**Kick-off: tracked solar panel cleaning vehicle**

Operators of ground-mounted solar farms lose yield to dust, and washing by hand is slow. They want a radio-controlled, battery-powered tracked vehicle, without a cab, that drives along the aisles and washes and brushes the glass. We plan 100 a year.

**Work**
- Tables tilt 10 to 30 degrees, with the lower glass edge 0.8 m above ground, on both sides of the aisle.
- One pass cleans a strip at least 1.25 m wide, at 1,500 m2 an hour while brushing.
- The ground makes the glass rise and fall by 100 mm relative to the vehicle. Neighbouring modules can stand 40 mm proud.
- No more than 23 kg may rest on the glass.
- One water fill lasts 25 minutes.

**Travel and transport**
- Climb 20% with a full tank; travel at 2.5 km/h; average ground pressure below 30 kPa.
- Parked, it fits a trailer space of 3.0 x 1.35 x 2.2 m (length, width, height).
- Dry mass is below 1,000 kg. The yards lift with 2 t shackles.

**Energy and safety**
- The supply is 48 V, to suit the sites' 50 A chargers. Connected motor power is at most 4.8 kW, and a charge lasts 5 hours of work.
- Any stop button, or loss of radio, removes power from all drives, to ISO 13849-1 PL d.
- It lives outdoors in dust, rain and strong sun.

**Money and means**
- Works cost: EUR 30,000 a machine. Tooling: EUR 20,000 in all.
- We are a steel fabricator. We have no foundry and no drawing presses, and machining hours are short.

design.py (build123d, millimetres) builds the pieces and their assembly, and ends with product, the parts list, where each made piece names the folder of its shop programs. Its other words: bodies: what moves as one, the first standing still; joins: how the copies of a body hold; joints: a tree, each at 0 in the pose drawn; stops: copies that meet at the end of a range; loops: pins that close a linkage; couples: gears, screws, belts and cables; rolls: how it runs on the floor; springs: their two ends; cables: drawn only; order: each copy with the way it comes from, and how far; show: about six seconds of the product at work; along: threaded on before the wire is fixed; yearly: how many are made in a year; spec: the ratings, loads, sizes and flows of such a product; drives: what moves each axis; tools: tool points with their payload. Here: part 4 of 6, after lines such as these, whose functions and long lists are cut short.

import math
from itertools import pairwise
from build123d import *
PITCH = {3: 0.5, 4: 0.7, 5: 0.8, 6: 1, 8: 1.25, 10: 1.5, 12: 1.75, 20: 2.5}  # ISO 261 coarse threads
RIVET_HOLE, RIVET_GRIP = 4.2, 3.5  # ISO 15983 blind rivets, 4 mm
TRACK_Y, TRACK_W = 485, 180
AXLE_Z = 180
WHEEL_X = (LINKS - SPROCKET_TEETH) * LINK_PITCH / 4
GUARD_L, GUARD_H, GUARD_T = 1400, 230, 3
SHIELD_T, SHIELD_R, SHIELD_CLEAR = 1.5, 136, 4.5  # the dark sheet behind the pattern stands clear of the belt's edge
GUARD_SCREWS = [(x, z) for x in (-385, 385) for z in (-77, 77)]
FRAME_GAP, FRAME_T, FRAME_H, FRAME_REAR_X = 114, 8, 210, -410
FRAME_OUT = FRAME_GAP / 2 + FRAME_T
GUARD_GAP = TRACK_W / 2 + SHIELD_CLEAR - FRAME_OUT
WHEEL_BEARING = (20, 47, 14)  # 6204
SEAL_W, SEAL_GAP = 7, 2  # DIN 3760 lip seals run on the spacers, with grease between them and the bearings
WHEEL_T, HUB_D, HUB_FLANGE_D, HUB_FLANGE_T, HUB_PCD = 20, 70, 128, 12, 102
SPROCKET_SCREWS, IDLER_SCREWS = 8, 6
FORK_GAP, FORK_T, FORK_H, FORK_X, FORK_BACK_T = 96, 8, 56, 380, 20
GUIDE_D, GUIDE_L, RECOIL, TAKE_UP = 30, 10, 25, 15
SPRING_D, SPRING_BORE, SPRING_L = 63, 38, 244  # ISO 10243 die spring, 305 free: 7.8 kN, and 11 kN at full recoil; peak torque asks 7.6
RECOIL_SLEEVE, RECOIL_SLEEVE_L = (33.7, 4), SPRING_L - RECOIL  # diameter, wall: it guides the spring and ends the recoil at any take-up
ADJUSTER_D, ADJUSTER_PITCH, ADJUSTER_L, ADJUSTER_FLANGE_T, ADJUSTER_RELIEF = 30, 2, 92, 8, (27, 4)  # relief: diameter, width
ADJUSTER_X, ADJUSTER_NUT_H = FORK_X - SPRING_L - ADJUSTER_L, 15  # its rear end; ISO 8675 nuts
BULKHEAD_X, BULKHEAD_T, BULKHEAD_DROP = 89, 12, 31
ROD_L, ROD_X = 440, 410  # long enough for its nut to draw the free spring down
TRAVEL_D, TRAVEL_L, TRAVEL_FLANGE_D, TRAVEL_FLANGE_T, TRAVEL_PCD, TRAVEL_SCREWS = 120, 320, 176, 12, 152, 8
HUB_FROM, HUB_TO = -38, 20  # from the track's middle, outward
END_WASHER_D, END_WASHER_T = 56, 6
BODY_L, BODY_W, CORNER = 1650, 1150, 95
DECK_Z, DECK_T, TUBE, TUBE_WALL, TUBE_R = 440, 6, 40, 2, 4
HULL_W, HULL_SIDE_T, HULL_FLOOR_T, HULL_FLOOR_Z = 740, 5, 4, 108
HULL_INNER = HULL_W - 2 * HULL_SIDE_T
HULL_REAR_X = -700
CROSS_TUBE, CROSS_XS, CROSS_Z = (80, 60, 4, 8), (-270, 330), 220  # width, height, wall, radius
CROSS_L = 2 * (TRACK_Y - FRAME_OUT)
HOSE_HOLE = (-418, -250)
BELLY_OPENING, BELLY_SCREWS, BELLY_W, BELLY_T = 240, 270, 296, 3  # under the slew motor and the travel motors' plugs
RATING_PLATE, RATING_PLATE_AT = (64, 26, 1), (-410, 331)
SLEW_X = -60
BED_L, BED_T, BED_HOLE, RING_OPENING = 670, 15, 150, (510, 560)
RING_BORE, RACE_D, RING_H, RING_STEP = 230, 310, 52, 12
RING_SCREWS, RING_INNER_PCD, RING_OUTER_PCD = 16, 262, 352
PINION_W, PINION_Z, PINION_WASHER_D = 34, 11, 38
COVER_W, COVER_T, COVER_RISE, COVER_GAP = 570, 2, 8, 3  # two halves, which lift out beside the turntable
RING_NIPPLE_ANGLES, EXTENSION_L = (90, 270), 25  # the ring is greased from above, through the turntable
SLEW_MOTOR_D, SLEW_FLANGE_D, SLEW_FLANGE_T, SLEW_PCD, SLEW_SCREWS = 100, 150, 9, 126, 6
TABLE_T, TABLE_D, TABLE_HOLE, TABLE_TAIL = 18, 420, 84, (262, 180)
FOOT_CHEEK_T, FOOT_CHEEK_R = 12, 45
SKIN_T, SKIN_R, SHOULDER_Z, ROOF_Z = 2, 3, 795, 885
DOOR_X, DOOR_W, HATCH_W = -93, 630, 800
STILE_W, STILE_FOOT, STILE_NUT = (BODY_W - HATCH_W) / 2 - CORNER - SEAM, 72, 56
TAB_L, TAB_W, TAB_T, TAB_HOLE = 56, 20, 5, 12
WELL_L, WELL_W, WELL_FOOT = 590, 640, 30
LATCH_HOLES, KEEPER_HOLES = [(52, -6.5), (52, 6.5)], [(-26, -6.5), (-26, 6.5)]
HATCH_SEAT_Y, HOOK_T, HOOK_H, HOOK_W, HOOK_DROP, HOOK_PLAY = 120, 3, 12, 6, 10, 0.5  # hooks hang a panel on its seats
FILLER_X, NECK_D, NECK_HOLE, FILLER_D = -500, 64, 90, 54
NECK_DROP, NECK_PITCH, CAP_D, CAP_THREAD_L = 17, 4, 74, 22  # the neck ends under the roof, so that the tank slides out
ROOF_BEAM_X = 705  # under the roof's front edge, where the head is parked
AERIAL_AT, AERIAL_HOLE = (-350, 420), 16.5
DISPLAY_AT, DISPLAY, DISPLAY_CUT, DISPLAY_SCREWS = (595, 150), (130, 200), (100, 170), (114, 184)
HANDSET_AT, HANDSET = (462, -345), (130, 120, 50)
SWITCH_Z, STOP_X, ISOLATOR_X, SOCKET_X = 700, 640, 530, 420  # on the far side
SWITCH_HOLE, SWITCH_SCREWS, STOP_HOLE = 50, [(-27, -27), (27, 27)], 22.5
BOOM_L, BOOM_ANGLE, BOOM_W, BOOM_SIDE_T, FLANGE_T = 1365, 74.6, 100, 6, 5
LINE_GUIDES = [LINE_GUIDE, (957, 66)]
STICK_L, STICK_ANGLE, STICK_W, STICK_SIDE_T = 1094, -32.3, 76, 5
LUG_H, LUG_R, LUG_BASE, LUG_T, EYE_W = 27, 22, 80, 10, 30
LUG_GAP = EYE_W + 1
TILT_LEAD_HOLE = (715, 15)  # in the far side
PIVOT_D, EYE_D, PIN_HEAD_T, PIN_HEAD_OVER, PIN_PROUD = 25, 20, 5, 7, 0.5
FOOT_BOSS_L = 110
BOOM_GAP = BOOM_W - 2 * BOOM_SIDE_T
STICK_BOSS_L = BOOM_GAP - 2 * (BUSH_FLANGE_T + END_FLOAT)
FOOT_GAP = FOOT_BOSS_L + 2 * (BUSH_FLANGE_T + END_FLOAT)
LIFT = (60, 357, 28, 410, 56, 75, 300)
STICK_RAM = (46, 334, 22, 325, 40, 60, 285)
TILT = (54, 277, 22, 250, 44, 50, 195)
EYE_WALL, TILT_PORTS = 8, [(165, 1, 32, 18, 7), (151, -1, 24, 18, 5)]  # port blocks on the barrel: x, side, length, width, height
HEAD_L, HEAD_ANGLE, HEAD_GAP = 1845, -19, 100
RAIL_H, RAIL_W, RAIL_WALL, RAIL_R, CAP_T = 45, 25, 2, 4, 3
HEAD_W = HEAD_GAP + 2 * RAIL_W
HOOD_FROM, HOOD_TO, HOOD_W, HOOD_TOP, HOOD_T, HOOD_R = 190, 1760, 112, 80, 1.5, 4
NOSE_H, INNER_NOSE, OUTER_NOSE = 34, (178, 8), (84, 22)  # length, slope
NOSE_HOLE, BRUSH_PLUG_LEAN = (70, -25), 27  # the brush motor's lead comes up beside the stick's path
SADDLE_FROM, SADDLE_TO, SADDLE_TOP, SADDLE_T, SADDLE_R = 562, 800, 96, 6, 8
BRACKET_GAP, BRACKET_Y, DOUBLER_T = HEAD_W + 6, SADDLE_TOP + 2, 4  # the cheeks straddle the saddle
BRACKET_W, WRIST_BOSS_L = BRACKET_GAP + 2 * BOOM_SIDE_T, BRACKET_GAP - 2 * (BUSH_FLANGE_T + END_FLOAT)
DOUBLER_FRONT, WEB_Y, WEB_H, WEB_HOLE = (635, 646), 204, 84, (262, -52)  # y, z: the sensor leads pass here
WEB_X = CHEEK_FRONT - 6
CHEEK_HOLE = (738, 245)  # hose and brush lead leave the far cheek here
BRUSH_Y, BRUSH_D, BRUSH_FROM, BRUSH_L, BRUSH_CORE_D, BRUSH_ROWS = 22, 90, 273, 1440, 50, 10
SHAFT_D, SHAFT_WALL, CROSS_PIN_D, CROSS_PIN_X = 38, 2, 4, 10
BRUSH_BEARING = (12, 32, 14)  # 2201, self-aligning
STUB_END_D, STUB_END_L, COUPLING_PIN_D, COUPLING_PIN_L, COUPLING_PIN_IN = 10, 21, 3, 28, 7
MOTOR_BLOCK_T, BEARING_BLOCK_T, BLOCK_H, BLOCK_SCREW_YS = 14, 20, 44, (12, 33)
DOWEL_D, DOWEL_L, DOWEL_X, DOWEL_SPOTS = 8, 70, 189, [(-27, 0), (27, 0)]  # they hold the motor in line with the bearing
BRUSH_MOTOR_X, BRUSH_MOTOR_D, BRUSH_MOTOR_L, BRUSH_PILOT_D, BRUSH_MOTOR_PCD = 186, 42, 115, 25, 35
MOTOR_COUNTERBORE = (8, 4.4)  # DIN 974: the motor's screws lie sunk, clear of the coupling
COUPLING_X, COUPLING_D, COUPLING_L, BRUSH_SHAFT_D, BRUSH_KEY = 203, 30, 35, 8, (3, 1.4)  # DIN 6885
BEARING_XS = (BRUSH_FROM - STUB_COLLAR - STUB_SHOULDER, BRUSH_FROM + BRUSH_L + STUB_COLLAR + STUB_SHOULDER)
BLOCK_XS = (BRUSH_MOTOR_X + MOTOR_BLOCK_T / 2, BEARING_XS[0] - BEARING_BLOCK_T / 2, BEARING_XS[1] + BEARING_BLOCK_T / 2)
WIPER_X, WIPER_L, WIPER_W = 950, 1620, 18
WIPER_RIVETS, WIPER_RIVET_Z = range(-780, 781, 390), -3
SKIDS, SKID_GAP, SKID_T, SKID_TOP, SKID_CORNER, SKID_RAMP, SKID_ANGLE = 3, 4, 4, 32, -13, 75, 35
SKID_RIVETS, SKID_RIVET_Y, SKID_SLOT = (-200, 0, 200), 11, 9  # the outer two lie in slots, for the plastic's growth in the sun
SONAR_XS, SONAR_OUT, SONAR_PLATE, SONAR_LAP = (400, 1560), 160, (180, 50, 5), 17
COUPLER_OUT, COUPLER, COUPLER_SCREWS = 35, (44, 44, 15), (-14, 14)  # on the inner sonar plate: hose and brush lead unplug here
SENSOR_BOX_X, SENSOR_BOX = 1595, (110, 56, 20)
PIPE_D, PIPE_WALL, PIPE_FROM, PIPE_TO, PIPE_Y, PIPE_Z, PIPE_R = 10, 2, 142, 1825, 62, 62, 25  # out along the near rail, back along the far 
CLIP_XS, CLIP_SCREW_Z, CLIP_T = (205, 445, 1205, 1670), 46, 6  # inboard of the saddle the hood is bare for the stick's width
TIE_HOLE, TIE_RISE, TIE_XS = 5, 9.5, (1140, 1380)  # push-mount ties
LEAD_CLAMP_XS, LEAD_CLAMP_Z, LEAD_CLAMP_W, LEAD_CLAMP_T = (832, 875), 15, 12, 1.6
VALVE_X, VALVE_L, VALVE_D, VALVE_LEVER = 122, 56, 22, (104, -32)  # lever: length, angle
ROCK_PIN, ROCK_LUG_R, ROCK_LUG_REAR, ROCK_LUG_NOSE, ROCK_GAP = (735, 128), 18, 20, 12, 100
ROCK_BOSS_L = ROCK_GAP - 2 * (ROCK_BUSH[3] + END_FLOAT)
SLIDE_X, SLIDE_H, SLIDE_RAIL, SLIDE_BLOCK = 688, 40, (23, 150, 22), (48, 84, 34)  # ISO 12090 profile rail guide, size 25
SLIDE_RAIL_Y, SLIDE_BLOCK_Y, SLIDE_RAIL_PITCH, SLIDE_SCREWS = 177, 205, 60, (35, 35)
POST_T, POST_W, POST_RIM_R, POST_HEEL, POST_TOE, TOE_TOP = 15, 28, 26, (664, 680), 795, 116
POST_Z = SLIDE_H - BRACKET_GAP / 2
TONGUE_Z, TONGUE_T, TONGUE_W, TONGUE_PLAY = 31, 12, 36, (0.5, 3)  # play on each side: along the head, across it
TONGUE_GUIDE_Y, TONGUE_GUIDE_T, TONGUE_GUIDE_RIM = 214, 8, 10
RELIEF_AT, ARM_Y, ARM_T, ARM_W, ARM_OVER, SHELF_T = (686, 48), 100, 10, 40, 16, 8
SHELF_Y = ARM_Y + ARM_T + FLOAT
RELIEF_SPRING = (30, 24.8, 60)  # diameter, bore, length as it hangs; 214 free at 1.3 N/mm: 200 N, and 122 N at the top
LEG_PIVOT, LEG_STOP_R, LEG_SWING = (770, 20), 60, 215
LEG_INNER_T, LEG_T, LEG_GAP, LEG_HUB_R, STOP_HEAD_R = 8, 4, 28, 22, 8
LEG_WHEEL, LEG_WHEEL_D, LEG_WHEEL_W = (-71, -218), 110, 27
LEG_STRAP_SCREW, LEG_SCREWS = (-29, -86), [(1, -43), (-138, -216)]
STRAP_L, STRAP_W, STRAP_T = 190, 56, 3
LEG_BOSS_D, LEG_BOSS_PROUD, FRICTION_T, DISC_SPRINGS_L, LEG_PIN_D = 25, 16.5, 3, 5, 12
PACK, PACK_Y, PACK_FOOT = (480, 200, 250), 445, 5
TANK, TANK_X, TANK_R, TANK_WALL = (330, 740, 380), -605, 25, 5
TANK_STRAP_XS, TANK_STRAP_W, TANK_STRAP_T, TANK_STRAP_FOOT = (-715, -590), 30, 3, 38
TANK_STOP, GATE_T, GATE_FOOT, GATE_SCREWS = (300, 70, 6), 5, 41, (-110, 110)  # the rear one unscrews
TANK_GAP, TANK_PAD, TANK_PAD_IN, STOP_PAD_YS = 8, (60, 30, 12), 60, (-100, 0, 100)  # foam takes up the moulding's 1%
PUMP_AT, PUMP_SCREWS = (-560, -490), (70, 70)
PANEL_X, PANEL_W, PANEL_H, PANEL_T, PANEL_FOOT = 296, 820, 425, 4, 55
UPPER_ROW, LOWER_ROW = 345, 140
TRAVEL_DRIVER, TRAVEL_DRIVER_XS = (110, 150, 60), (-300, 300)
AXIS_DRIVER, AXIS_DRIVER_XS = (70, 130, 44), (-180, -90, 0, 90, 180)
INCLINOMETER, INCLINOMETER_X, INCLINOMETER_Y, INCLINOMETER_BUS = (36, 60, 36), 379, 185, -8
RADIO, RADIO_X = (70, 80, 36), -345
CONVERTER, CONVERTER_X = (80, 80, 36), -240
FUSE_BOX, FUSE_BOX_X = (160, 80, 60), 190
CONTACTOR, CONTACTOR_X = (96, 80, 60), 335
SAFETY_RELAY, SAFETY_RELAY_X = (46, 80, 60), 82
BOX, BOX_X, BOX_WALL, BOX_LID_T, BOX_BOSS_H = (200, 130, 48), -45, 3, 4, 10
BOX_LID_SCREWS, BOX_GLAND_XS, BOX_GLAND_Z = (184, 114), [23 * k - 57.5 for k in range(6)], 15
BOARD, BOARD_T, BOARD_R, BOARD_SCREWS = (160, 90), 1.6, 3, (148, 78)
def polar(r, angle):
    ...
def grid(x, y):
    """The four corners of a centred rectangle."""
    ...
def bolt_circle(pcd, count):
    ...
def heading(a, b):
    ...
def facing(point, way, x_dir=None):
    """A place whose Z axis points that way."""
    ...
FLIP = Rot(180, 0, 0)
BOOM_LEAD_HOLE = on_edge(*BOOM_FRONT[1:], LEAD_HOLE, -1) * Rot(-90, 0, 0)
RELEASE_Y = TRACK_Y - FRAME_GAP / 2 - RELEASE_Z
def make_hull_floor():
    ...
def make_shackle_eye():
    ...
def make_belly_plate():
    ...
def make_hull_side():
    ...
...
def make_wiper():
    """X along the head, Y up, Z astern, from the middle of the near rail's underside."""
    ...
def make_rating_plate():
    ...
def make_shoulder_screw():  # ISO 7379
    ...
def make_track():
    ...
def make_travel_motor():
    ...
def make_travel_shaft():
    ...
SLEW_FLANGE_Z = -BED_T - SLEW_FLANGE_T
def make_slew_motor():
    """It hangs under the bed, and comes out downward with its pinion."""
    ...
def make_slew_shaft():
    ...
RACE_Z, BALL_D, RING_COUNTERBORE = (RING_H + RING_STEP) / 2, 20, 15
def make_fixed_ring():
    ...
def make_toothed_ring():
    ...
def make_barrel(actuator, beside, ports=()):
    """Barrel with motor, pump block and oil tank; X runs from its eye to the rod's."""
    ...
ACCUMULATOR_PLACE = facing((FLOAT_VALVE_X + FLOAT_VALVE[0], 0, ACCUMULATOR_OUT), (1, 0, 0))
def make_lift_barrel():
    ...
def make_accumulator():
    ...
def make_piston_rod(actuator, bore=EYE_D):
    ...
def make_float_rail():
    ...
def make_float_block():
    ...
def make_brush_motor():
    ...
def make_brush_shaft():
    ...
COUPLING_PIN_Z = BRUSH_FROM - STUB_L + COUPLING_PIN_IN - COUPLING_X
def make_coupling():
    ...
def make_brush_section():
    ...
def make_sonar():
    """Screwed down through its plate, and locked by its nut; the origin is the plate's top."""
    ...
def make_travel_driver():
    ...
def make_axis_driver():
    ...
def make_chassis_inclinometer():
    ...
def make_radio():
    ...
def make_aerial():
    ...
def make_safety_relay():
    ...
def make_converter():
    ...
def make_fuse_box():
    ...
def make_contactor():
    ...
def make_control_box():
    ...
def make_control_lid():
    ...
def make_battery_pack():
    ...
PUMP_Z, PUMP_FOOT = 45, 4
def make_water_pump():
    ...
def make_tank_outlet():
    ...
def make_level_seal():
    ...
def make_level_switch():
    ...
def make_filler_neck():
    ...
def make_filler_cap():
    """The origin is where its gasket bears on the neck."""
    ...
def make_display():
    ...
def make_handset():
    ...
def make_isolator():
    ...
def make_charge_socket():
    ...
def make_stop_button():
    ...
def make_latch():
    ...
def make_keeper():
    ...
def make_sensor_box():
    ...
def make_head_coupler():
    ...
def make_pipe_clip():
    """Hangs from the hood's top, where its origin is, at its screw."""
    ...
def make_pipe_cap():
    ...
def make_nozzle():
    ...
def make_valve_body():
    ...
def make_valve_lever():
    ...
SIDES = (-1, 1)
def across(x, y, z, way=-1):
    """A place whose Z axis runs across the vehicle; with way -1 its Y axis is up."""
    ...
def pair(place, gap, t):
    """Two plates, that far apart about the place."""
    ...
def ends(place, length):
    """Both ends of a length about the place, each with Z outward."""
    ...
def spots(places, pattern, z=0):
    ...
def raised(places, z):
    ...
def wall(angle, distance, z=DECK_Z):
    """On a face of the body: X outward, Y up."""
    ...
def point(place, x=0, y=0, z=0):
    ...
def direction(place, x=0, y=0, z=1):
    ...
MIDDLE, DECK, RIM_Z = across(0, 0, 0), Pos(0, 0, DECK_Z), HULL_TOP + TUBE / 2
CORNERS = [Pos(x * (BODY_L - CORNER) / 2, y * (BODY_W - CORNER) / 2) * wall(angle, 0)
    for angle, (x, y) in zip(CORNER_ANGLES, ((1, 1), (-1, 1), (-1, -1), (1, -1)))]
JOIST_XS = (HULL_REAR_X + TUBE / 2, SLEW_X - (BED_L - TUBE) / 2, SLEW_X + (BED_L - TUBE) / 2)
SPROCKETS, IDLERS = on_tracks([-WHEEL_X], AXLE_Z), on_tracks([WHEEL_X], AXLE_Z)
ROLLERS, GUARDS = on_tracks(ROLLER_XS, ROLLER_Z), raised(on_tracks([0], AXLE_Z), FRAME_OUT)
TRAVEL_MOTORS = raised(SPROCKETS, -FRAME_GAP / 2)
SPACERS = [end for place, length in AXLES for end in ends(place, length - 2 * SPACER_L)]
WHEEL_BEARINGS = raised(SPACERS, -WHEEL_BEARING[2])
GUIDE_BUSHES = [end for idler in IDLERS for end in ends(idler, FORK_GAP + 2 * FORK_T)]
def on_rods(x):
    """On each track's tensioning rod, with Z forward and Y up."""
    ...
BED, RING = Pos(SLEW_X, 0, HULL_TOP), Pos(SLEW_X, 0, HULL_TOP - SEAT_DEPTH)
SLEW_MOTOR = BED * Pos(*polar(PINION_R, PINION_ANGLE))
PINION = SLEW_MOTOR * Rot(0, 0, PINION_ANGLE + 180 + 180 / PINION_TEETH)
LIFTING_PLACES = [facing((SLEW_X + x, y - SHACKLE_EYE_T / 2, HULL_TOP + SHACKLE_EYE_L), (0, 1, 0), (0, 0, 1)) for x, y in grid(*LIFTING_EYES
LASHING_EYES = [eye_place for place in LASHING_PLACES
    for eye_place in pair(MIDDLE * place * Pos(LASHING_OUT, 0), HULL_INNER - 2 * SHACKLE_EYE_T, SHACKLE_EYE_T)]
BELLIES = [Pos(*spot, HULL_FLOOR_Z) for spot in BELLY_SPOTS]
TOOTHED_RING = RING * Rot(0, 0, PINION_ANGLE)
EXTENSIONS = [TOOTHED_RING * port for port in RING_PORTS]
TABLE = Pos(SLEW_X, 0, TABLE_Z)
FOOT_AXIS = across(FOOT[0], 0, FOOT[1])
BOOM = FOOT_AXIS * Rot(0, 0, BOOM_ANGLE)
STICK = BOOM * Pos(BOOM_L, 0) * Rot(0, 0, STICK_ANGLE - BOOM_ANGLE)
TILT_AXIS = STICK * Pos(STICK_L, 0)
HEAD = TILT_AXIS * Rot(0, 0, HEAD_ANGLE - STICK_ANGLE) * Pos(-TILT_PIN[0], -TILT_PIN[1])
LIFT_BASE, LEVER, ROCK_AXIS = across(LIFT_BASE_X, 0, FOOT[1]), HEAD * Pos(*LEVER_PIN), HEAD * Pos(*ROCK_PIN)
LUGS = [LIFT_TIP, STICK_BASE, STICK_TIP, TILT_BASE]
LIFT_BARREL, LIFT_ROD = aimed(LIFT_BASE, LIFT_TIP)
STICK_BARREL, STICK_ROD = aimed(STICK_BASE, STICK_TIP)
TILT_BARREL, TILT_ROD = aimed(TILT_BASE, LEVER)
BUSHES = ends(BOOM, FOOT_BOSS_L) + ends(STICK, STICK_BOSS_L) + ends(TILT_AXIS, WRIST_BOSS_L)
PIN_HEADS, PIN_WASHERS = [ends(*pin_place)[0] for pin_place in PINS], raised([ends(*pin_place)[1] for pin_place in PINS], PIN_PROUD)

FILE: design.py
def on_head(x, y, z=0):
    """On the head, with Z up from it."""
    return HEAD * Pos(x, y, z) * Rot(-90, 0, 0)


def along_head(x, way=1, y=BRUSH_Y, z=0):
    """On the head, with Z along it and Y up."""
    return HEAD * facing((x, y, z), (way, 0, 0), (0, 0, -way))


NOSE_GAP = 0.6  # root of the weld to the hood
INNER_NOSE_PLACE = on_head(HOOD_FROM - NOSE_GAP, HOOD_TOP) * Rot(0, 0, 180) * Rot(0, INNER_NOSE[1], 0)
OUTER_NOSE_PLACE = on_head(HOOD_TO + NOSE_GAP, HOOD_TOP) * Rot(0, OUTER_NOSE[1], 0)
BEARING_BLOCKS = [along_head(BEARING_XS[0]), along_head(BEARING_XS[1], -1)]
BLOCK_SCREWS = [end for x in BLOCK_XS for y in BLOCK_SCREW_YS for end in ends(HEAD * Pos(x, y), HEAD_GAP + 2 * RAIL_WALL)]
BRUSH_MOTOR = along_head(BRUSH_MOTOR_X, -1)
BRUSH_ENDS = [along_head(BRUSH_FROM), along_head(BRUSH_FROM + BRUSH_L, -1)]
SONAR_PLATES = [on_head(x, RAIL_H, -HEAD_W / 2) * Rot(0, 0, 90) for x in SONAR_XS]
SONARS = spots(SONAR_PLATES, [(SONAR_OUT, 0)], SONAR_PLATE[2])
WIPER = HEAD * Pos(WIPER_X, 0, (HEAD_GAP + RAIL_W) / 2)
SKID_PLACES = [HEAD * Pos(x, 0, -HEAD_W / 2) * Rot(0, 180, 0) for x in SKID_XS]
SKID_RIVET_PLACES = spots(SKID_PLACES, [(x, SKID_RIVET_Y) for x in SKID_RIVETS], SKID_T)
LEAD_TIES, LEAD_CLAMPS = ([on_head(x, HOOD_TOP) for x in xs] for xs in (TIE_XS, LEAD_CLAMP_XS))
COUPLER_PLACE = on_head(SONAR_XS[0], RAIL_H + SONAR_PLATE[2], -HEAD_W / 2 - COUPLER_OUT)
PIPE = along_head(PIPE_FROM, 1, PIPE_Y, PIPE_Z)
SLIDE_RAIL_PLACE, SLIDE_BLOCK_PLACE = (HEAD * Pos(SLIDE_X, y, POST_Z) * FLIP for y in (SLIDE_RAIL_Y, SLIDE_BLOCK_Y))
RELIEF = on_head(RELIEF_AT[0], 0, RELIEF_AT[1])
RELIEF_FOOT, RELIEF_TOP = (RELIEF * Pos(0, 0, SHELF_Y + SHELF_T + length) for length in (0, RELIEF_SPRING[2]))
SENSOR_BOX_PLACE = on_head(SENSOR_BOX_X, HOOD_TOP)
CLIPS = [on_head(x, HOOD_TOP, z) * Rot(0, 0, 0 if z > 0 else 180) for x, z in CLIP_BOLTS]
VALVE = HEAD * Pos(VALVE_X, PIPE_Y, PIPE_Z)
LEG = HEAD * Pos(*LEG_PIVOT, HEAD_W / 2 + LEG_BOSS_PROUD)
LEG_INNER = LEG * Pos(0, 0, FRICTION_T)
LEG_OUTER = LEG_INNER * Pos(0, 0, LEG_INNER_T + LEG_GAP)
STRAP = LEG_OUTER * Pos(*LEG_WHEEL, LEG_T) * Rot(0, 0, heading(LEG_WHEEL, LEG_STRAP_SCREW))
ARM_GROMMETS = [BOOM * BOOM_LEAD_HOLE, STICK * Pos(*TILT_LEAD_HOLE, -STICK_W / 2) * FLIP, along_head(WEB_X, 1, *WEB_HOLE)]

NEAR_WALL, FAR_WALL = wall(-90, BODY_W / 2), wall(90, BODY_W / 2)
SWITCH_PANEL = FAR_WALL * Pos(0, 0, FRONT_PANEL_X)
DOORS = [NEAR_WALL * Pos(0, 0, -DOOR_X), FAR_WALL * Pos(0, 0, DOOR_X)]
HATCHES = [wall(0, BODY_L / 2), wall(180, BODY_L / 2)]
STILES = [hatch * Pos(0, 0, way * (HATCH_W + STILE_W) / 2) for hatch in HATCHES for way in (-1, 1)]
PANEL_FASTENERS = [door * bolt for door in DOORS for bolt in DOOR_BOLTS] + [hatch * bolt for hatch in HATCHES for bolt in HATCH_BOLTS]
PANEL_SEATS = [door * seat for door in DOORS for seat in DOOR_SEATS] + [hatch * seat for hatch in HATCHES for seat in HATCH_SEATS]
TABS = raised(PANEL_FASTENERS + PANEL_SEATS, -SKIN_T - TAB_T)
HOOKS = [Pos(0, 0, TAB_W / 2) * Location(Plane(point(seat, z=-SKIN_T), direction(seat, z=-1), Vector(0, 0, 1).cross(Vector(direction(seat)))))
    * Pos(0, 0, -HOOK_T / 2) for seat in PANEL_SEATS]
LATCHES = [door * latch for door in DOORS for latch in DOOR_LATCHES] + [hatch * latch for hatch in HATCHES for latch in HATCH_LATCHES]
LATCH_RIVETS = spots(LATCHES, LATCH_HOLES + KEEPER_HOLES, RIVET_GRIP - SKIN_T)
WIPER_RIVET_PLACES = [WIPER * facing((x, RAIL_WALL - RIVET_GRIP, WIPER_RIVET_Z), (0, -1, 0)) for x in WIPER_RIVETS]
STOP_BUTTON, ISOLATOR, CHARGE_SOCKET = (SWITCH_PANEL * switch_place(x) for x in (STOP_X, ISOLATOR_X, SOCKET_X))
DISPLAY_PLACE = Pos(*DISPLAY_AT, ROOF_Z)
STOP_BUTTONS = [STOP_BUTTON, *(stile * STILE_STOP_PLACE for stile in STILES[2:])]
AERIAL = Pos(*AERIAL_AT, ROOF_Z)

PACKS = [Pos(DOOR_X, side * PACK_Y, DECK_Z) for side in SIDES]
TANK_PLACE, PUMP = Pos(TANK_X, 0, DECK_Z), Pos(*PUMP_AT, DECK_Z)
TANK_STOPS = [facing((TANK_X + way * (TANK[0] / 2 + TANK_GAP), 0, DECK_Z), (way, 0, 0), (0, way, 0)) for way in (-1, 1)]
TANK_STRAPS = [facing((x, 0, DECK_Z), (1, 0, 0), (0, 1, 0)) for x in TANK_STRAP_XS]
STRAP_PADS = [
    *(facing((way * (TANK[1] / 2 + TANK_GAP), TANK_PAD_IN, 0), (-way, 0, 0), (0, 1, 0)) for way in (-1, 1)),
    *(facing((way * (TANK[1] / 2 - TANK_PAD_IN), TANK[2] + TANK_GAP, 0), (0, -1, 0), (1, 0, 0)) for way in (-1, 1)),
]
TANK_PADS = [strap * pad for strap in TANK_STRAPS for pad in STRAP_PADS] + [stop * Pos(y, TANK_STOP[1] - 20) * FLIP for stop in TANK_STOPS
    for y in STOP_PAD_YS]
PANEL = facing((PANEL_X, 0, DECK_Z), (1, 0, 0), (0, 1, 0))
CONTROL_BOX, RELAY = PANEL * Pos(*MODULES[-1][1:]), PANEL * Pos(SAFETY_RELAY_X, UPPER_ROW)


def placed(piece, places):
    return [place * piece for place in places]


if __name__ == "__main__":
    assembly = Compound(children=[
        MIDDLE * make_hull_floor(),  # Hull floor-1
        *placed(make_hull_side(), pair(MIDDLE, HULL_INNER, HULL_SIDE_T)),  # Hull side
        *placed(make_cross_tube(), [across(x, 0, CROSS_Z) for x in CROSS_XS]),  # Cross tube
        *placed(make_inner_frame_plate(), pair(MIDDLE, CROSS_L, FRAME_T)),  # Inner frame plate
        *placed(make_motor_ring(), [across(-WHEEL_X, side * HULL_W / 2, AXLE_Z, side) for side in SIDES]),  # Motor ring
        *placed(make_outer_frame_plate(), pair(MIDDLE, 2 * TRACK_Y + FRAME_GAP, FRAME_T)),  # Outer frame plate
        *placed(make_frame_top(), [Pos(0, side * TRACK_Y, AXLE_Z + FRAME_H / 2) for side in SIDES]),  # Frame top
        *placed(make_bulkhead(), on_rods(BULKHEAD_X - BULKHEAD_T)),  # Bulkhead
        BED * Pos(0, 0, -BED_T) * make_slew_bed(),  # Slew bed-1
        *placed(make_shackle_eye(), LASHING_EYES + LIFTING_PLACES),  # Shackle eye
        *placed(make_deck_runner(), [facing((0, side * (HULL_W - TUBE) / 2, RIM_Z), (1, 0, 0), (0, -1, 0)) for side in SIDES]),  # Deck runner
        *placed(make_deck_joist(), [facing((x, 0, RIM_Z), (0, 1, 0), (1, 0, 0)) for x in JOIST_XS]),  # Deck joist
        *placed(make_rim_end(), [wall(angle, (BODY_L - TUBE) / 2, RIM_Z) for angle in (0, 180)]),  # Rim end
        *placed(make_rim_corner(), spots(CORNERS, [(-TUBE / 2, RIM_Z - DECK_Z)])),  # Rim corner
        *placed(make_rim_side(), [wall(angle, (BODY_W - TUBE) / 2, RIM_Z) for angle in (-90, 90)]),  # Rim side
        Pos(0, 0, DECK_Z - DECK_T) * make_deck_plate(),  # Deck plate-1
        TANK_STOPS[1] * make_tank_stop(),  # Tank stop-1
        DECK * Pos(SLEW_X, 0) * make_slew_stop(),  # Slew stop-1
        across(RATING_PLATE_AT[0], -HULL_W / 2, RATING_PLATE_AT[1]) * make_rating_plate(),  # Rating plate-1
        *placed(make_release_plug(), [facing((HULL_REAR_X, side * RELEASE_Y, AXLE_Z), (-1, 0, 0)) for side in SIDES]),  # Release plug

        *placed(make_roller(), ROLLERS),  # Roller
        *placed(make_roller_axle(), ROLLERS),  # Roller axle
        *placed(make_inner_ring(*WHEEL_BEARING), WHEEL_BEARINGS),  # Wheel bearing inner
        *placed(make_outer_ring(*WHEEL_BEARING), WHEEL_BEARINGS),  # Wheel bearing outer
        *placed(make_axle_spacer(), SPACERS),  # Axle spacer
        *placed(make_wheel_seal(), raised(SPACERS, SEAL_GAP)),  # Wheel seal
        *placed(make_hex_bolt(12, 25), [end for roller in ROLLERS for end in ends(roller, 2 * FRAME_OUT)]),  # Roller screw
        *placed(make_idler_hub(), IDLERS),  # Idler hub
        *placed(make_idler_disc(), raised(IDLERS, -WHEEL_T / 2)),  # Idler disc
        *placed(make_hex_bolt(10, 30), spots(IDLERS, bolt_circle(HUB_PCD, IDLER_SCREWS), WHEEL_T / 2)),  # Idler disc screw
        *placed(make_idler_axle(), IDLERS),  # Idler axle
        *placed(make_fork_back(), on_rods(FORK_X)),  # Fork back
        *placed(make_fork_arm(), [arm for idler in IDLERS for arm in pair(idler, FORK_GAP, FORK_T)]),  # Fork arm
        *placed(make_round(20, ROD_L), on_rods(ROD_X)),  # Tension rod
        *placed(make_nut(20, 10), on_rods(FORK_X + FORK_BACK_T) + on_rods(ADJUSTER_X - 28)),  # Lock nut
        *placed(make_nut(20, 18), on_rods(ADJUSTER_X - 18)),  # Tension nut
        *placed(make_recoil_sleeve(), on_rods(FORK_X - RECOIL_SLEEVE_L)),  # Recoil sleeve
        *placed(sleeve(SPRING_D, SPRING_BORE, SPRING_L), on_rods(FORK_X - SPRING_L)),  # Recoil spring
        *placed(make_track_adjuster(), on_rods(ADJUSTER_X)),  # Track adjuster
        *placed(make_nut(ADJUSTER_D, ADJUSTER_NUT_H), on_rods(BULKHEAD_X) + on_rods(BULKHEAD_X - BULKHEAD_T - ADJUSTER_NUT_H)),  # Adjuster nut
        *placed(make_guide_bush(), GUIDE_BUSHES),  # Guide bush
        *placed(make_hex_bolt(12, 35), raised(GUIDE_BUSHES, GUIDE_L)),  # Idler screw
        *placed(make_travel_motor(), TRAVEL_MOTORS),  # Travel motor
        *placed(make_travel_shaft(), TRAVEL_MOTORS),  # Travel shaft
        *placed(make_cap_screw(8, 20), spots(TRAVEL_MOTORS, bolt_circle(TRAVEL_PCD, TRAVEL_SCREWS), TRAVEL_FLANGE_T)),  # Travel motor screw
        *placed(make_sprocket_hub(), SPROCKETS),  # Sprocket hub
        *placed(make_sprocket(), raised(SPROCKETS, -WHEEL_T / 2)),  # Sprocket
        *placed(make_hex_bolt(10, 30), spots(SPROCKETS, bolt_circle(HUB_PCD, SPROCKET_SCREWS), WHEEL_T / 2)),  # Sprocket screw
        *placed(make_end_washer(), raised(SPROCKETS, HUB_TO)),  # End washer
        *placed(make_hex_bolt(12, 30), raised(SPROCKETS, HUB_TO + END_WASHER_T)),  # Hub screw
        *placed(make_track(), [across(0, side * TRACK_Y, AXLE_Z) for side in SIDES]),  # Track
        *placed(make_guard_spacer(), spots(GUARDS, GUARD_SCREWS)),  # Guard spacer
        *placed(make_track_shield(), raised(GUARDS, GUARD_GAP)),  # Track shield

        *placed(make_track_guard(), raised(GUARDS, GUARD_GAP + SHIELD_T)),  # Track guard
        *placed(make_button_screw(6, 40), spots(GUARDS, GUARD_SCREWS, GUARD_GAP + SHIELD_T + GUARD_T)),  # Guard screw

        SLEW_MOTOR * make_slew_motor(),  # Slew motor-1
        PINION * make_slew_shaft(),  # Slew shaft-1
        *placed(make_cap_screw(8, 20), spots([SLEW_MOTOR * FLIP], bolt_circle(SLEW_PCD, SLEW_SCREWS), -SLEW_FLANGE_Z)),  # Slew motor screw
        *placed(make_belly_plate(), [belly * FLIP for belly in BELLIES]),  # Belly plate
        *placed(make_clinch_nut(6), spots(BELLIES, grid(BELLY_SCREWS, BELLY_SCREWS), HULL_FLOOR_T)),  # Belly nut
        *placed(make_button_screw(6, 12), spots([belly * FLIP for belly in BELLIES], grid(BELLY_SCREWS, BELLY_SCREWS), BELLY_T)),  # Belly screw
        PINION * Pos(0, 0, PINION_Z) * make_pinion(),  # Pinion-1
        PINION * Pos(0, 0, PINION_Z + PINION_W) * make_pinion_washer(),  # Pinion washer-1
        PINION * Pos(0, 0, PINION_Z + PINION_W + END_WASHER_T) * make_hex_bolt(10, 25),  # Pinion screw-1
        RING * make_fixed_ring(),  # Fixed ring-1
        TOOTHED_RING * make_toothed_ring(),  # Toothed ring-1
        *placed(make_cap_screw(12, 50), spots([RING], bolt_circle(RING_INNER_PCD, RING_SCREWS), RING_H - RING_COUNTERBORE)),  # Ring screw
        *placed(make_cover_spacer(), spots([DECK], COVER_BOLTS)),  # Cover spacer
        DECK * Pos(SLEW_X, 0, COVER_RISE) * make_gear_cover(),  # Gear cover-1
        DECK * Pos(SLEW_X, 0, COVER_RISE) * make_plain_cover(),  # Plain cover-1
        *placed(make_button_screw(6, 16), spots([DECK], COVER_BOLTS, COVER_RISE + COVER_T)),  # Cover screw
        TABLE * make_turntable(),  # Turntable-1
        TABLE * Pos(0, 0, TABLE_T) * make_grommet(TABLE_T, TABLE_HOLE, TABLE_HOLE - 6),  # Turntable grommet-1
        *placed(make_foot_cheek(), pair(FOOT_AXIS, FOOT_GAP, FOOT_CHEEK_T)),  # Foot cheek
        *placed(make_lift_lug(), pair(LIFT_BASE, LUG_GAP, LUG_T)),  # Lift lug
        *placed(make_cap_screw(12, 40), spots([TABLE], bolt_circle(RING_OUTER_PCD, RING_SCREWS), TABLE_T)),  # Turntable screw

        *placed(make_boom_side(), pair(BOOM, BOOM_GAP, BOOM_SIDE_T)),  # Boom side
        BOOM * make_boom_back(),  # Boom back-1
        BOOM * make_boom_front(),  # Boom front-1
        BOOM * Pos(0, 0, -FOOT_BOSS_L / 2) * make_foot_boss(),  # Foot boss-1
        *placed(make_line_guide(), spots([BOOM], LINE_GUIDES)),  # Line guide
        *placed(make_button_screw(8, 16), [end for guide in spots([BOOM], LINE_GUIDES) for end in ends(guide, BOOM_W)]),  # Line guide screw
        STICK * Pos(0, 0, STICK_W / 2 - STICK_SIDE_T) * make_stick_near_side(),  # Stick near side-1
        STICK * Pos(0, 0, -STICK_W / 2) * make_stick_far_side(),  # Stick far side-1
        STICK * make_stick_top(),  # Stick top-1
        STICK * make_stick_bottom(),  # Stick bottom-1
        STICK * Pos(0, 0, -STICK_BOSS_L / 2) * make_stick_boss(),  # Stick boss-1
        TILT_AXIS * Pos(0, 0, -WRIST_BOSS_L / 2) * make_wrist_boss(),  # Wrist boss-1
        *placed(make_arm_lug(), [ear for place in LUGS for ear in pair(place, LUG_GAP, LUG_T)]),  # Arm lug
        *placed(make_pivot_bush(), BUSHES),  # Pivot bush
        *placed(make_dust_seal(), BUSHES),  # Dust seal
        *placed(make_grommet(FLANGE_T), ARM_GROMMETS),  # Arm grommet
        PIN_HEADS[0] * make_foot_pin(),  # Foot pin-1
        PIN_HEADS[1] * make_elbow_pin(),  # Elbow pin-1
        PIN_HEADS[2] * make_tilt_pin(),  # Tilt pin-1
        *placed(make_eye_pin(), PIN_HEADS[3:8]),  # Eye pin
        PIN_HEADS[8] * make_lever_pin(),  # Lever pin-1
        PIN_HEADS[9] * make_rock_pin(),  # Rock pin-1
        *placed(make_lever_spacer(), ends(LEVER, LUG_GAP)),  # Lever spacer
        *placed(make_wide_washer(), [*PIN_WASHERS, RELIEF_TOP]),  # Pin washer
        *placed(make_hex_bolt(10, 20), raised(PIN_WASHERS, WASHER_T)),  # Pin screw
        *placed(make_grease_nipple(), raised(PIN_HEADS[:3], PIN_HEAD_T) + raised(EXTENSIONS, EXTENSION_L)),  # Grease nipple
        *placed(make_nipple_extension(), EXTENSIONS),  # Nipple extension
        LIFT_BARREL * make_lift_barrel(),  # Lift barrel-1
        LIFT_BARREL * ACCUMULATOR_PLACE * make_accumulator(),  # Accumulator-1
        LIFT_ROD * make_piston_rod(LIFT),  # Lift rod-1
        STICK_BARREL * make_barrel(STICK_RAM, beside=False),  # Stick barrel-1
        STICK_ROD * make_piston_rod(STICK_RAM),  # Stick rod-1
        TILT_BARREL * make_barrel(TILT, beside=True, ports=TILT_PORTS),  # Tilt barrel-1
        TILT_ROD * make_piston_rod(TILT, PIVOT_D),  # Tilt rod-1

        HEAD * Pos(0, 0, BRACKET_GAP / 2) * make_bracket_cheek(),  # Bracket cheek-1
        HEAD * Pos(0, 0, -BRACKET_W / 2) * make_guide_cheek(),  # Guide cheek-1
        *placed(make_bracket_doubler(), pair(HEAD, BRACKET_W, DOUBLER_T)),  # Bracket doubler
        along_head(WEB_X - FLANGE_T, 1, WEB_Y) * make_bracket_web(),  # Bracket web-1
        RELIEF * Pos(0, 0, SHELF_Y) * Rot(0, 0, 180) * make_spring_shelf(),  # Spring shelf-1
        on_head(ROCK_PIN[0], TONGUE_GUIDE_Y, TONGUE_Z + TONGUE_T / 2) * make_tongue_guide(),  # Tongue guide-1
        HEAD * Pos(*CHEEK_HOLE, -BRACKET_W / 2) * FLIP * make_grommet(BOOM_SIDE_T),  # Cheek grommet-1
        SLIDE_BLOCK_PLACE * make_float_block(),  # Float block-1
        SLIDE_RAIL_PLACE * make_float_rail(),  # Float rail-1
        *placed(make_cap_screw(6, 12), [screw * FLIP for screw in spots([HEAD], SLIDE_BOLTS, -BRACKET_W / 2)]),  # Float block screw
        *placed(make_cap_screw(6, 25), spots([HEAD], SLIDE_RAIL_BOLTS, POST_Z + POST_T)),  # Float rail screw
        HEAD * Pos(0, 0, POST_Z) * make_float_post(),  # Float post-1
        HEAD * Pos(0, 0, TONGUE_Z) * make_float_tongue(),  # Float tongue-1
        ROCK_AXIS * Pos(0, 0, -ROCK_BOSS_L / 2) * make_rock_boss(),  # Rock boss-1
        *placed(make_rock_bush(), ends(ROCK_AXIS, ROCK_BOSS_L)),  # Rock bush
        RELIEF * Pos(0, 0, ARM_Y) * make_spring_arm(),  # Spring arm-1
        RELIEF * Pos(0, 0, ARM_Y + ARM_T) * make_rod_sleeve(),  # Rod sleeve-1
        RELIEF_FOOT * make_stop_sleeve(),  # Stop sleeve-1
        RELIEF_FOOT * sleeve(*RELIEF_SPRING),  # Relief spring-1
        RELIEF_TOP * Pos(0, 0, WASHER_T) * make_cap_screw(10, 140),  # Spring screw-1
        *placed(make_rock_lug(), pair(ROCK_AXIS, ROCK_GAP, LUG_T)),  # Rock lug
        HEAD * Pos(0, RAIL_H / 2, (HEAD_GAP + RAIL_W) / 2) * make_near_rail(),  # Near rail-1
        HEAD * Pos(0, RAIL_H / 2, -(HEAD_GAP + RAIL_W) / 2) * make_far_rail(),  # Far rail-1
        *placed(make_rail_cap(), [along_head(0, 1, RAIL_H / 2), along_head(HEAD_L, -1, RAIL_H / 2)]),  # Rail cap
        *placed(make_sonar_plate(), SONAR_PLATES),  # Sonar plate
        on_head(HOOD_FROM, HOOD_TOP) * make_hood(),  # Hood-1
        *placed(make_clinch_nut(3), [on_head(x, HOOD_TOP - HOOD_T, z) * FLIP for x, z in HOOD_NUTS]),  # Hood nut
        *placed(make_tie(), LEAD_TIES),  # Cable tie
        *placed(make_lead_clamp(), LEAD_CLAMPS),  # Lead clamp
        *placed(make_button_screw(3, 6), spots(LEAD_CLAMPS, [(0, -LEAD_CLAMP_Z)], LEAD_CLAMP_T)),  # Lead clamp screw
        WIPER * make_wiper(),  # Wiper-1
        *placed(make_blind_rivet(), WIPER_RIVET_PLACES),  # Wiper rivet
        *placed(make_skid(), SKID_PLACES),  # Skid
        *placed(make_blind_rivet(SKID_T + RAIL_WALL), SKID_RIVET_PLACES),  # Skid rivet
        INNER_NOSE_PLACE * make_inner_nose(),  # Inner nose-1
        OUTER_NOSE_PLACE * make_outer_nose(),  # Outer nose-1
        INNER_NOSE_PLACE * Pos(*NOSE_HOLE) * make_grommet(HOOD_T),  # Head grommet-1
        on_head(SADDLE_FROM, SADDLE_TOP) * make_saddle(),  # Saddle-1
        BRUSH_ENDS[0] * make_brush_tube(),  # Brush tube-1
        *placed(make_brush_section(), BRUSH_ENDS),  # Brush section
        *placed(make_brush_stub(), [end * FLIP for end in BRUSH_ENDS]),  # Brush stub
        *placed(make_round(CROSS_PIN_D, BRUSH_CORE_D), [end * facing((BRUSH_CORE_D / 2, 0, CROSS_PIN_X), (1, 0, 0)) for end in BRUSH_ENDS]),  # Cross pin
        *placed(make_bearing_block(), BEARING_BLOCKS),  # Bearing block
        *placed(make_aligning_inner_ring(), raised(BEARING_BLOCKS, -BRUSH_BEARING[2])),  # Brush bearing inner
        *placed(make_aligning_outer_ring(), raised(BEARING_BLOCKS, -BRUSH_BEARING[2])),  # Brush bearing outer
        along_head(COUPLING_X) * make_coupling(),  # Coupling-1
        along_head(COUPLING_X) * facing((COUPLING_PIN_L / 2, 0, COUPLING_PIN_Z), (1, 0, 0)) * make_round(COUPLING_PIN_D, COUPLING_PIN_L),  # Coupling pin-1
        BRUSH_MOTOR * make_motor_block(),  # Motor block-1
        *placed(make_dowel(), spots([along_head(DOWEL_X)], DOWEL_SPOTS)),  # Dowel
        BRUSH_MOTOR * make_brush_motor(),  # Brush motor-1
        BRUSH_MOTOR * make_brush_shaft(),  # Brush motor shaft-1
        *placed(make_cap_screw(4, 16), spots([BRUSH_MOTOR * FLIP], bolt_circle(BRUSH_MOTOR_PCD, 4), MOTOR_BLOCK_T - MOTOR_COUNTERBORE[1])),  # Brush motor screw
        *placed(make_cap_screw(6, 12), BLOCK_SCREWS),  # Block screw
        *placed(make_sonar(), SONARS),  # Distance sensor
        SENSOR_BOX_PLACE * make_sensor_box(),  # Sensor box-1
        COUPLER_PLACE * make_head_coupler(),  # Head coupler-1
        *placed(make_cap_screw(4, 20), spots([COUPLER_PLACE], [(x, 0) for x in COUPLER_SCREWS], COUPLER[2])),  # Coupler screw
        *placed(make_button_screw(3, 6), [on_head(x, HOOD_TOP + 3, z) for x, z in SENSOR_BOX_BOLTS]),  # Sensor box screw
        *placed(make_pipe_clip(), CLIPS),  # Pipe clip
        *placed(make_cap_screw(3, 10), raised(CLIPS, CLIP_T)),  # Clip screw
        PIPE * make_spray_pipe(),  # Spray pipe-1
        *placed(make_nozzle(), [PIPE * seat for seat in NOZZLE_SEATS]),  # Nozzle
        along_head(PIPE_FROM, -1, PIPE_Y, -PIPE_Z) * make_pipe_cap(),  # Pipe cap-1
        VALVE * make_valve_body(),  # Water valve-1
        VALVE * make_valve_lever(),  # Valve lever-1
        *placed(make_leg_boss(), spots([LEG], [(0, 0), (-LEG_STOP_R, 0)], -RAIL_W - LEG_BOSS_PROUD)),  # Leg boss
        LEG * Pos(-LEG_STOP_R, 0) * make_cap_screw(10, 16),  # Leg stop-1
        LEG * sleeve(25, 12.5, FRICTION_T),  # Friction washer-1
        LEG_INNER * Pos(0, 0, LEG_INNER_T) * sleeve(25, 12.2, DISC_SPRINGS_L),  # Disc spring-1
        LEG * make_shoulder_screw(),  # Leg pivot-1
        LEG_INNER * make_leg_inner_cheek(),  # Leg inner cheek-1
        LEG_OUTER * make_leg_outer_cheek(),  # Leg outer cheek-1
        *placed(make_leg_sleeve(), spots([LEG_INNER], [LEG_WHEEL, LEG_STRAP_SCREW, *LEG_SCREWS], LEG_INNER_T)),  # Leg sleeve
        LEG_INNER * Pos(*LEG_WHEEL, LEG_INNER_T + (LEG_GAP - LEG_WHEEL_W) / 2) * make_leg_wheel(),  # Leg wheel-1
        STRAP * make_leg_strap(),  # Leg strap-1
        *placed(make_button_screw(8, 45), spots([LEG_OUTER], [LEG_WHEEL, LEG_STRAP_SCREW], LEG_T + STRAP_T)),  # Leg strap screw
        *placed(make_button_screw(8, 40), spots([LEG_OUTER], LEG_SCREWS, LEG_T)),  # Leg screw

        *placed(make_battery_pack(), PACKS),  # Battery pack
        *placed(make_hex_bolt(6, 12), spots([DECK], PACK_BOLTS, PACK_FOOT)),  # Pack screw
        TANK_PLACE * make_water_tank(),  # Water tank-1
        TANK_PLACE * FILLER_PLACE * make_filler_neck(),  # Filler neck-1
        TANK_PLACE * TANK_OUTLET_PLACE * make_tank_outlet(),  # Tank outlet-1
        TANK_PLACE * TANK_LEVEL_PLACE * make_level_switch(),  # Level switch-1
        TANK_PLACE * TANK_LEVEL_PLACE * make_level_seal(),  # Level seal-1

        Pos(FILLER_X, 0, ROOF_Z - NECK_DROP) * make_filler_cap(),  # Filler cap-1
        Pos(FILLER_X, 0, ROOF_Z) * make_grommet(SKIN_T, NECK_HOLE, CAP_D + 1),  # Filler collar-1
        *placed(make_tank_strap(), TANK_STRAPS),  # Tank strap
        wall(180, TANK[0] / 2 + TANK_GAP - TANK_X) * make_tank_gate(),  # Tank gate-1
        *placed(make_hex_bolt(6, 10), spots([DECK], GATE_BOLTS, GATE_T)),  # Gate screw
        *placed(make_tank_pad(), TANK_PADS),  # Tank pad
        *placed(make_hex_bolt(6, 10), spots([DECK], STRAP_BOLTS, TANK_STRAP_T)),  # Tank strap screw
        PUMP * make_water_pump(),  # Water pump-1
        *placed(make_cap_screw(5, 10), spots([DECK], PUMP_BOLTS, PUMP_FOOT)),  # Pump screw
        DECK * Pos(*HOSE_HOLE) * make_grommet(DECK_T),  # Deck grommet-1
        PANEL * make_electrics_panel(),  # Electrics panel-1
        *placed(make_panel_gusset(), pair(across(PANEL_X, 0, DECK_Z + PANEL_T), PANEL_W - 4 * PANEL_T, PANEL_T)),  # Panel gusset
        *placed(make_hex_bolt(6, 10), spots([DECK], PANEL_BOLTS, PANEL_T)),  # Panel screw
        *placed(make_travel_driver(), [PANEL * Pos(x, LOWER_ROW) for x in TRAVEL_DRIVER_XS]),  # Travel driver
        *placed(make_axis_driver(), [PANEL * Pos(x, LOWER_ROW) for x in AXIS_DRIVER_XS]),  # Axis driver
        PANEL * Pos(INCLINOMETER_X, INCLINOMETER_Y) * make_chassis_inclinometer(),  # Chassis inclinometer-1
        PANEL * Pos(RADIO_X, UPPER_ROW) * make_radio(),  # Radio receiver-1
        PANEL * Pos(CONVERTER_X, UPPER_ROW) * make_converter(),  # Converter-1
        PANEL * Pos(FUSE_BOX_X, UPPER_ROW) * make_fuse_box(),  # Fuse box-1
        PANEL * Pos(CONTACTOR_X, UPPER_ROW) * make_contactor(),  # Contactor-1
        RELAY * make_safety_relay(),  # Safety relay-1
        CONTROL_BOX * make_control_box(),  # Control box-1
        *placed(make_cap_screw(4, 8), spots([PANEL], MODULE_BOLTS, 3)),  # Module screw
        CONTROL_BOX * Pos(0, 0, BOX_BOSS_H) * make_controller_board(),  # Controller board-1
        *placed(make_cap_screw(3, 8), spots([CONTROL_BOX], grid(*BOARD_SCREWS), BOX_BOSS_H + BOARD_T)),  # Board screw
        CONTROL_BOX * Pos(0, 0, BOX[2]) * make_control_lid(),  # Control lid-1
        *placed(make_cap_screw(4, 12), spots([CONTROL_BOX], grid(*BOX_LID_SCREWS), BOX[2] + BOX_LID_T)),  # Lid screw

        Pos(0, 0, ROOF_Z - SKIN_T) * make_roof(),  # Roof-1
        facing((ROOF_BEAM_X, 0, ROOF_Z - SKIN_T - TUBE / 2), (0, 1, 0), (0, 0, -1)) * make_roof_beam(),  # Roof beam-1
        *placed(make_well_side(), [Pos(SLEW_X, 0) * wall(angle, WELL_W / 2) for angle in (-90, 90)]),  # Well side
        *placed(make_well_end(), [facing((SLEW_X + way * WELL_L / 2, 0, DECK_Z), (way, 0, 0), (0, way, 0)) for way in (-1, 1)]),  # Well end
        NEAR_WALL * Pos(0, 0, -REAR_PANEL_X) * make_near_rear_panel(),  # Near rear panel-1
        NEAR_WALL * Pos(0, 0, -FRONT_PANEL_X) * make_near_front_panel(),  # Near front panel-1
        FAR_WALL * Pos(0, 0, REAR_PANEL_X) * make_far_rear_panel(),  # Far rear panel-1
        SWITCH_PANEL * make_switch_panel(),  # Switch panel-1
        *placed(make_corner_panel(), CORNERS),  # Corner panel
        *placed(make_stile(), STILES[:2]),  # Stile
        *placed(make_rear_stile(), STILES[2:]),  # Rear stile
        *placed(make_door_tab(), TABS),  # Door tab
        *placed(make_clinch_nut(6), [stile * STILE_NUT_PLACE for stile in STILES]),  # Stile nut
        *placed(make_cap_screw(6, 12), spots([FLIP], STILE_BOLTS, DECK_T - DECK_Z)),  # Stile screw
        *placed(make_button_screw(6, 10), spots([DECK], WELL_BOLTS, SKIN_T)),  # Well screw
        *placed(make_door(), DOORS),  # Door
        *placed(make_hatch(), HATCHES),  # Hatch
        *placed(make_door_hook(), HOOKS),  # Door hook
        *placed(make_button_screw(5, 8), PANEL_FASTENERS),  # Door screw
        *placed(make_latch(), LATCHES),  # Latch
        *placed(make_keeper(), LATCHES),  # Keeper
        *placed(make_blind_rivet(), LATCH_RIVETS),  # Latch rivet
        *placed(make_stop_button(), STOP_BUTTONS),  # Stop button
        *placed(sleeve(30, 22, 6), raised(STOP_BUTTONS, -SKIN_T - 6)),  # Stop button nut
        AERIAL * make_aerial(),  # Aerial-1
        AERIAL * Pos(0, 0, -SKIN_T - 5) * sleeve(24, 16, 5),  # Aerial nut-1
        ISOLATOR * make_isolator(),  # Isolator-1
        CHARGE_SOCKET * make_charge_socket(),  # Charge socket-1
        *placed(make_button_screw(4, 8), spots([ISOLATOR, CHARGE_SOCKET], SWITCH_SCREWS, 4)),  # Switch screw
        *placed(make_clinch_nut(4), [nut * FLIP for nut in spots([ISOLATOR, CHARGE_SOCKET], SWITCH_SCREWS, -SKIN_T)]),  # Switch nut
        DISPLAY_PLACE * make_display(),  # Display-1
        *placed(make_button_screw(4, 8), spots([DISPLAY_PLACE], grid(*DISPLAY_SCREWS), 3)),  # Display screw
        *placed(make_clinch_nut(4), spots([DISPLAY_PLACE * FLIP], grid(*DISPLAY_SCREWS), SKIN_T)),  # Display nut
        Pos(*HANDSET_AT, ROOF_Z) * make_handset(),  # Handset-1
    ])


# ---------------------------------------------------------------- the product
YELLOW, BLACK, ZINC = "#ffb800 paint", "#171c22 paint", "zinc steel"
MILD, S355, SHEET = "mild steel S235", "structural steel S355", "steel DC01"
ABOVE, BELOW, NEAR, FAR, AHEAD, BEHIND = (0, 0, 1), (0, 0, -1), (0, -1, 0), (0, 1, 0), (1, 0, 0), (-1, 0, 0)
HEAD_UP, HEAD_DOWN, HEAD_OUT, HEAD_IN = (direction(HEAD, *way) for way in ((0, 1, 0), (0, -1, 0), (1, 0, 0), (-1, 0, 0)))
HANDS = ("right", "left")


def made(material, finish, *names):
    return {name: {"folder": name.lower().replace(" ", "_"), "material": material, "finish": finish} for name in names}


def bought(name, finish, grams, material="steel", **more):
    return {"bought": name, "finish": finish, "material": material, "grams": grams, **more}


def standard(kinds, **more):
    return {name: {"bought": kind, **more} for kind, names in kinds.items() for name in names}


def thread(d, start, end, male=False, pitch=None, at=(0, 0)):
    return {"male": male, "d": d, "pitch": pitch or PITCH[d], "from": [*at, start], "to": [*at, end]}


def radial_thread(d, mouth, depth, pitch=None):
    return {"male": False, "d": d, "pitch": pitch or PITCH[d], "from": point(mouth), "to": point(mouth, z=-depth)}


def some(piece, count, index=0):
    """The names of a piece's copies, so many at a time."""
    return [f"{piece}-{index * count + k + 1}" for k in range(count)]


def ones(*pieces, number=1):
    return [f"{piece}-{number}" for piece in pieces]


def join(kind, firsts, seconds):
    return [[a, b, kind] for a in firsts for b in seconds]


def put(copies, way=None, travel=None, **more):
    return {"put": copies, **({"from": way, "travel": travel} if way else {}), **more}


def singly(copies, ways, travel):
    return [put([copy], way, travel) for copy, way in zip(copies, ways)]


def group(name, steps, way, travel):
    return [{"group": name, "steps": steps}, put([f"@{name}"], way, travel)]


def hinge(name, on, moves, place, **more):
    return {"name": name, "type": "hinge", "on": on, "moves": moves, "at": point(place), "axis": direction(place), **more}


def outward(angle):
    return (*polar(1, angle), 0)


def bearing(number):
    return ones("Wheel bearing inner", "Wheel bearing outer", number=number)


def wheel_steps(index, axle, out, back):
    """Bearings, axle, spacers and seals of one roller or idler."""
    first, second = 2 * index + 1, 2 * index + 2
    spacers = singly(some("Axle spacer", 2, index) + some("Wheel seal", 2, index), (out, back) * 2, 30)
    return [put(bearing(first), out, 40), put([axle], back, 130), put(bearing(second), back, 40), *spacers]


def track_steps(k):
    """The running gear of one side."""
    out, back, hand = (0, SIDES[k], 0), (0, -SIDES[k], 0), HANDS[k]
    one = lambda *pieces: ones(*pieces, number=k + 1)
    steps = []
    for n in range(4 * k, 4 * k + 4):
        steps += group(f"roller {n + 1}", [put([f"Roller-{n + 1}"]), *wheel_steps(n, f"Roller axle-{n + 1}", out, back)], BELOW, 90)
        steps += singly(some("Roller screw", 2, n), (out, back), 30)
    fork = [put(one("Fork back")), *singly(some("Fork arm", 2, k), (out, back), 30), put(one("Recoil sleeve"), BEHIND, 20),
        put(one("Tension rod"), BEHIND, RECOIL_SLEEVE_L + 40), put([f"Lock nut-{k + 1}"], AHEAD, 20), put(one("Recoil spring"), BEHIND, 420),
        put(one("Track adjuster"), BEHIND, 180), put([f"Adjuster nut-{k + 1}"], BEHIND, 140)]
    idler = [put(one("Idler hub")), put(one("Idler disc"), out, 70), put(some("Idler disc screw", IDLER_SCREWS, k), out, 40),
        *wheel_steps(8 + k, f"Idler axle-{k + 1}", out, back)]
    nuts = [(f"Adjuster nut-{k + 3}", BULKHEAD_X - BULKHEAD_T), (f"Tension nut-{k + 1}", ADJUSTER_X), (f"Lock nut-{k + 3}", ADJUSTER_X - 18)]
    return [
        *steps,
        *group(f"{hand} fork", fork, AHEAD, 720),
        *(put([nut], path=[(ROD_X - ROD_L - 1 - x, 0, 0), (0, SIDES[k] * 100, 0)]) for nut, x in nuts),  # through the window
        *group(f"{hand} idler", idler, AHEAD, 270),
        *singly(some("Guide bush", 2, k), (out, back), 20),
        *singly(some("Idler screw", 2, k), (out, back), 40),
        put(one("Travel motor", "Travel shaft"), out, 490),
        put(some("Travel motor screw", TRAVEL_SCREWS, k), out, 30),
        *group(f"{hand} sprocket", [put(one("Sprocket hub")), put(one("Sprocket"), out, 50),
            put(some("Sprocket screw", SPROCKET_SCREWS, k), out, 40)], out, 80),
        put(one("End washer"), out, 20),
        put(one("Hub screw"), out, 40),
        # The endless belt is hooked on the sprocket and levered over the idler, which its adjuster has drawn back
        put(one("Track"), in_place="wound"),
        put(some("Guard spacer", 4, k), out, 30),
        put(one("Track shield"), out, 30),
        put(one("Track guard"), out, 30),
        put(some("Guard screw", 4, k), out, 50),
    ]


def frame_steps(k):
    out = (0, SIDES[k], 0)
    one = lambda piece: ones(piece, number=k + 1)
    return [*(put(one(piece), out, 50) for piece in ("Motor ring", "Inner frame plate", "Bulkhead", "Outer frame plate")),
        put(one("Frame top"), ABOVE, 50)]
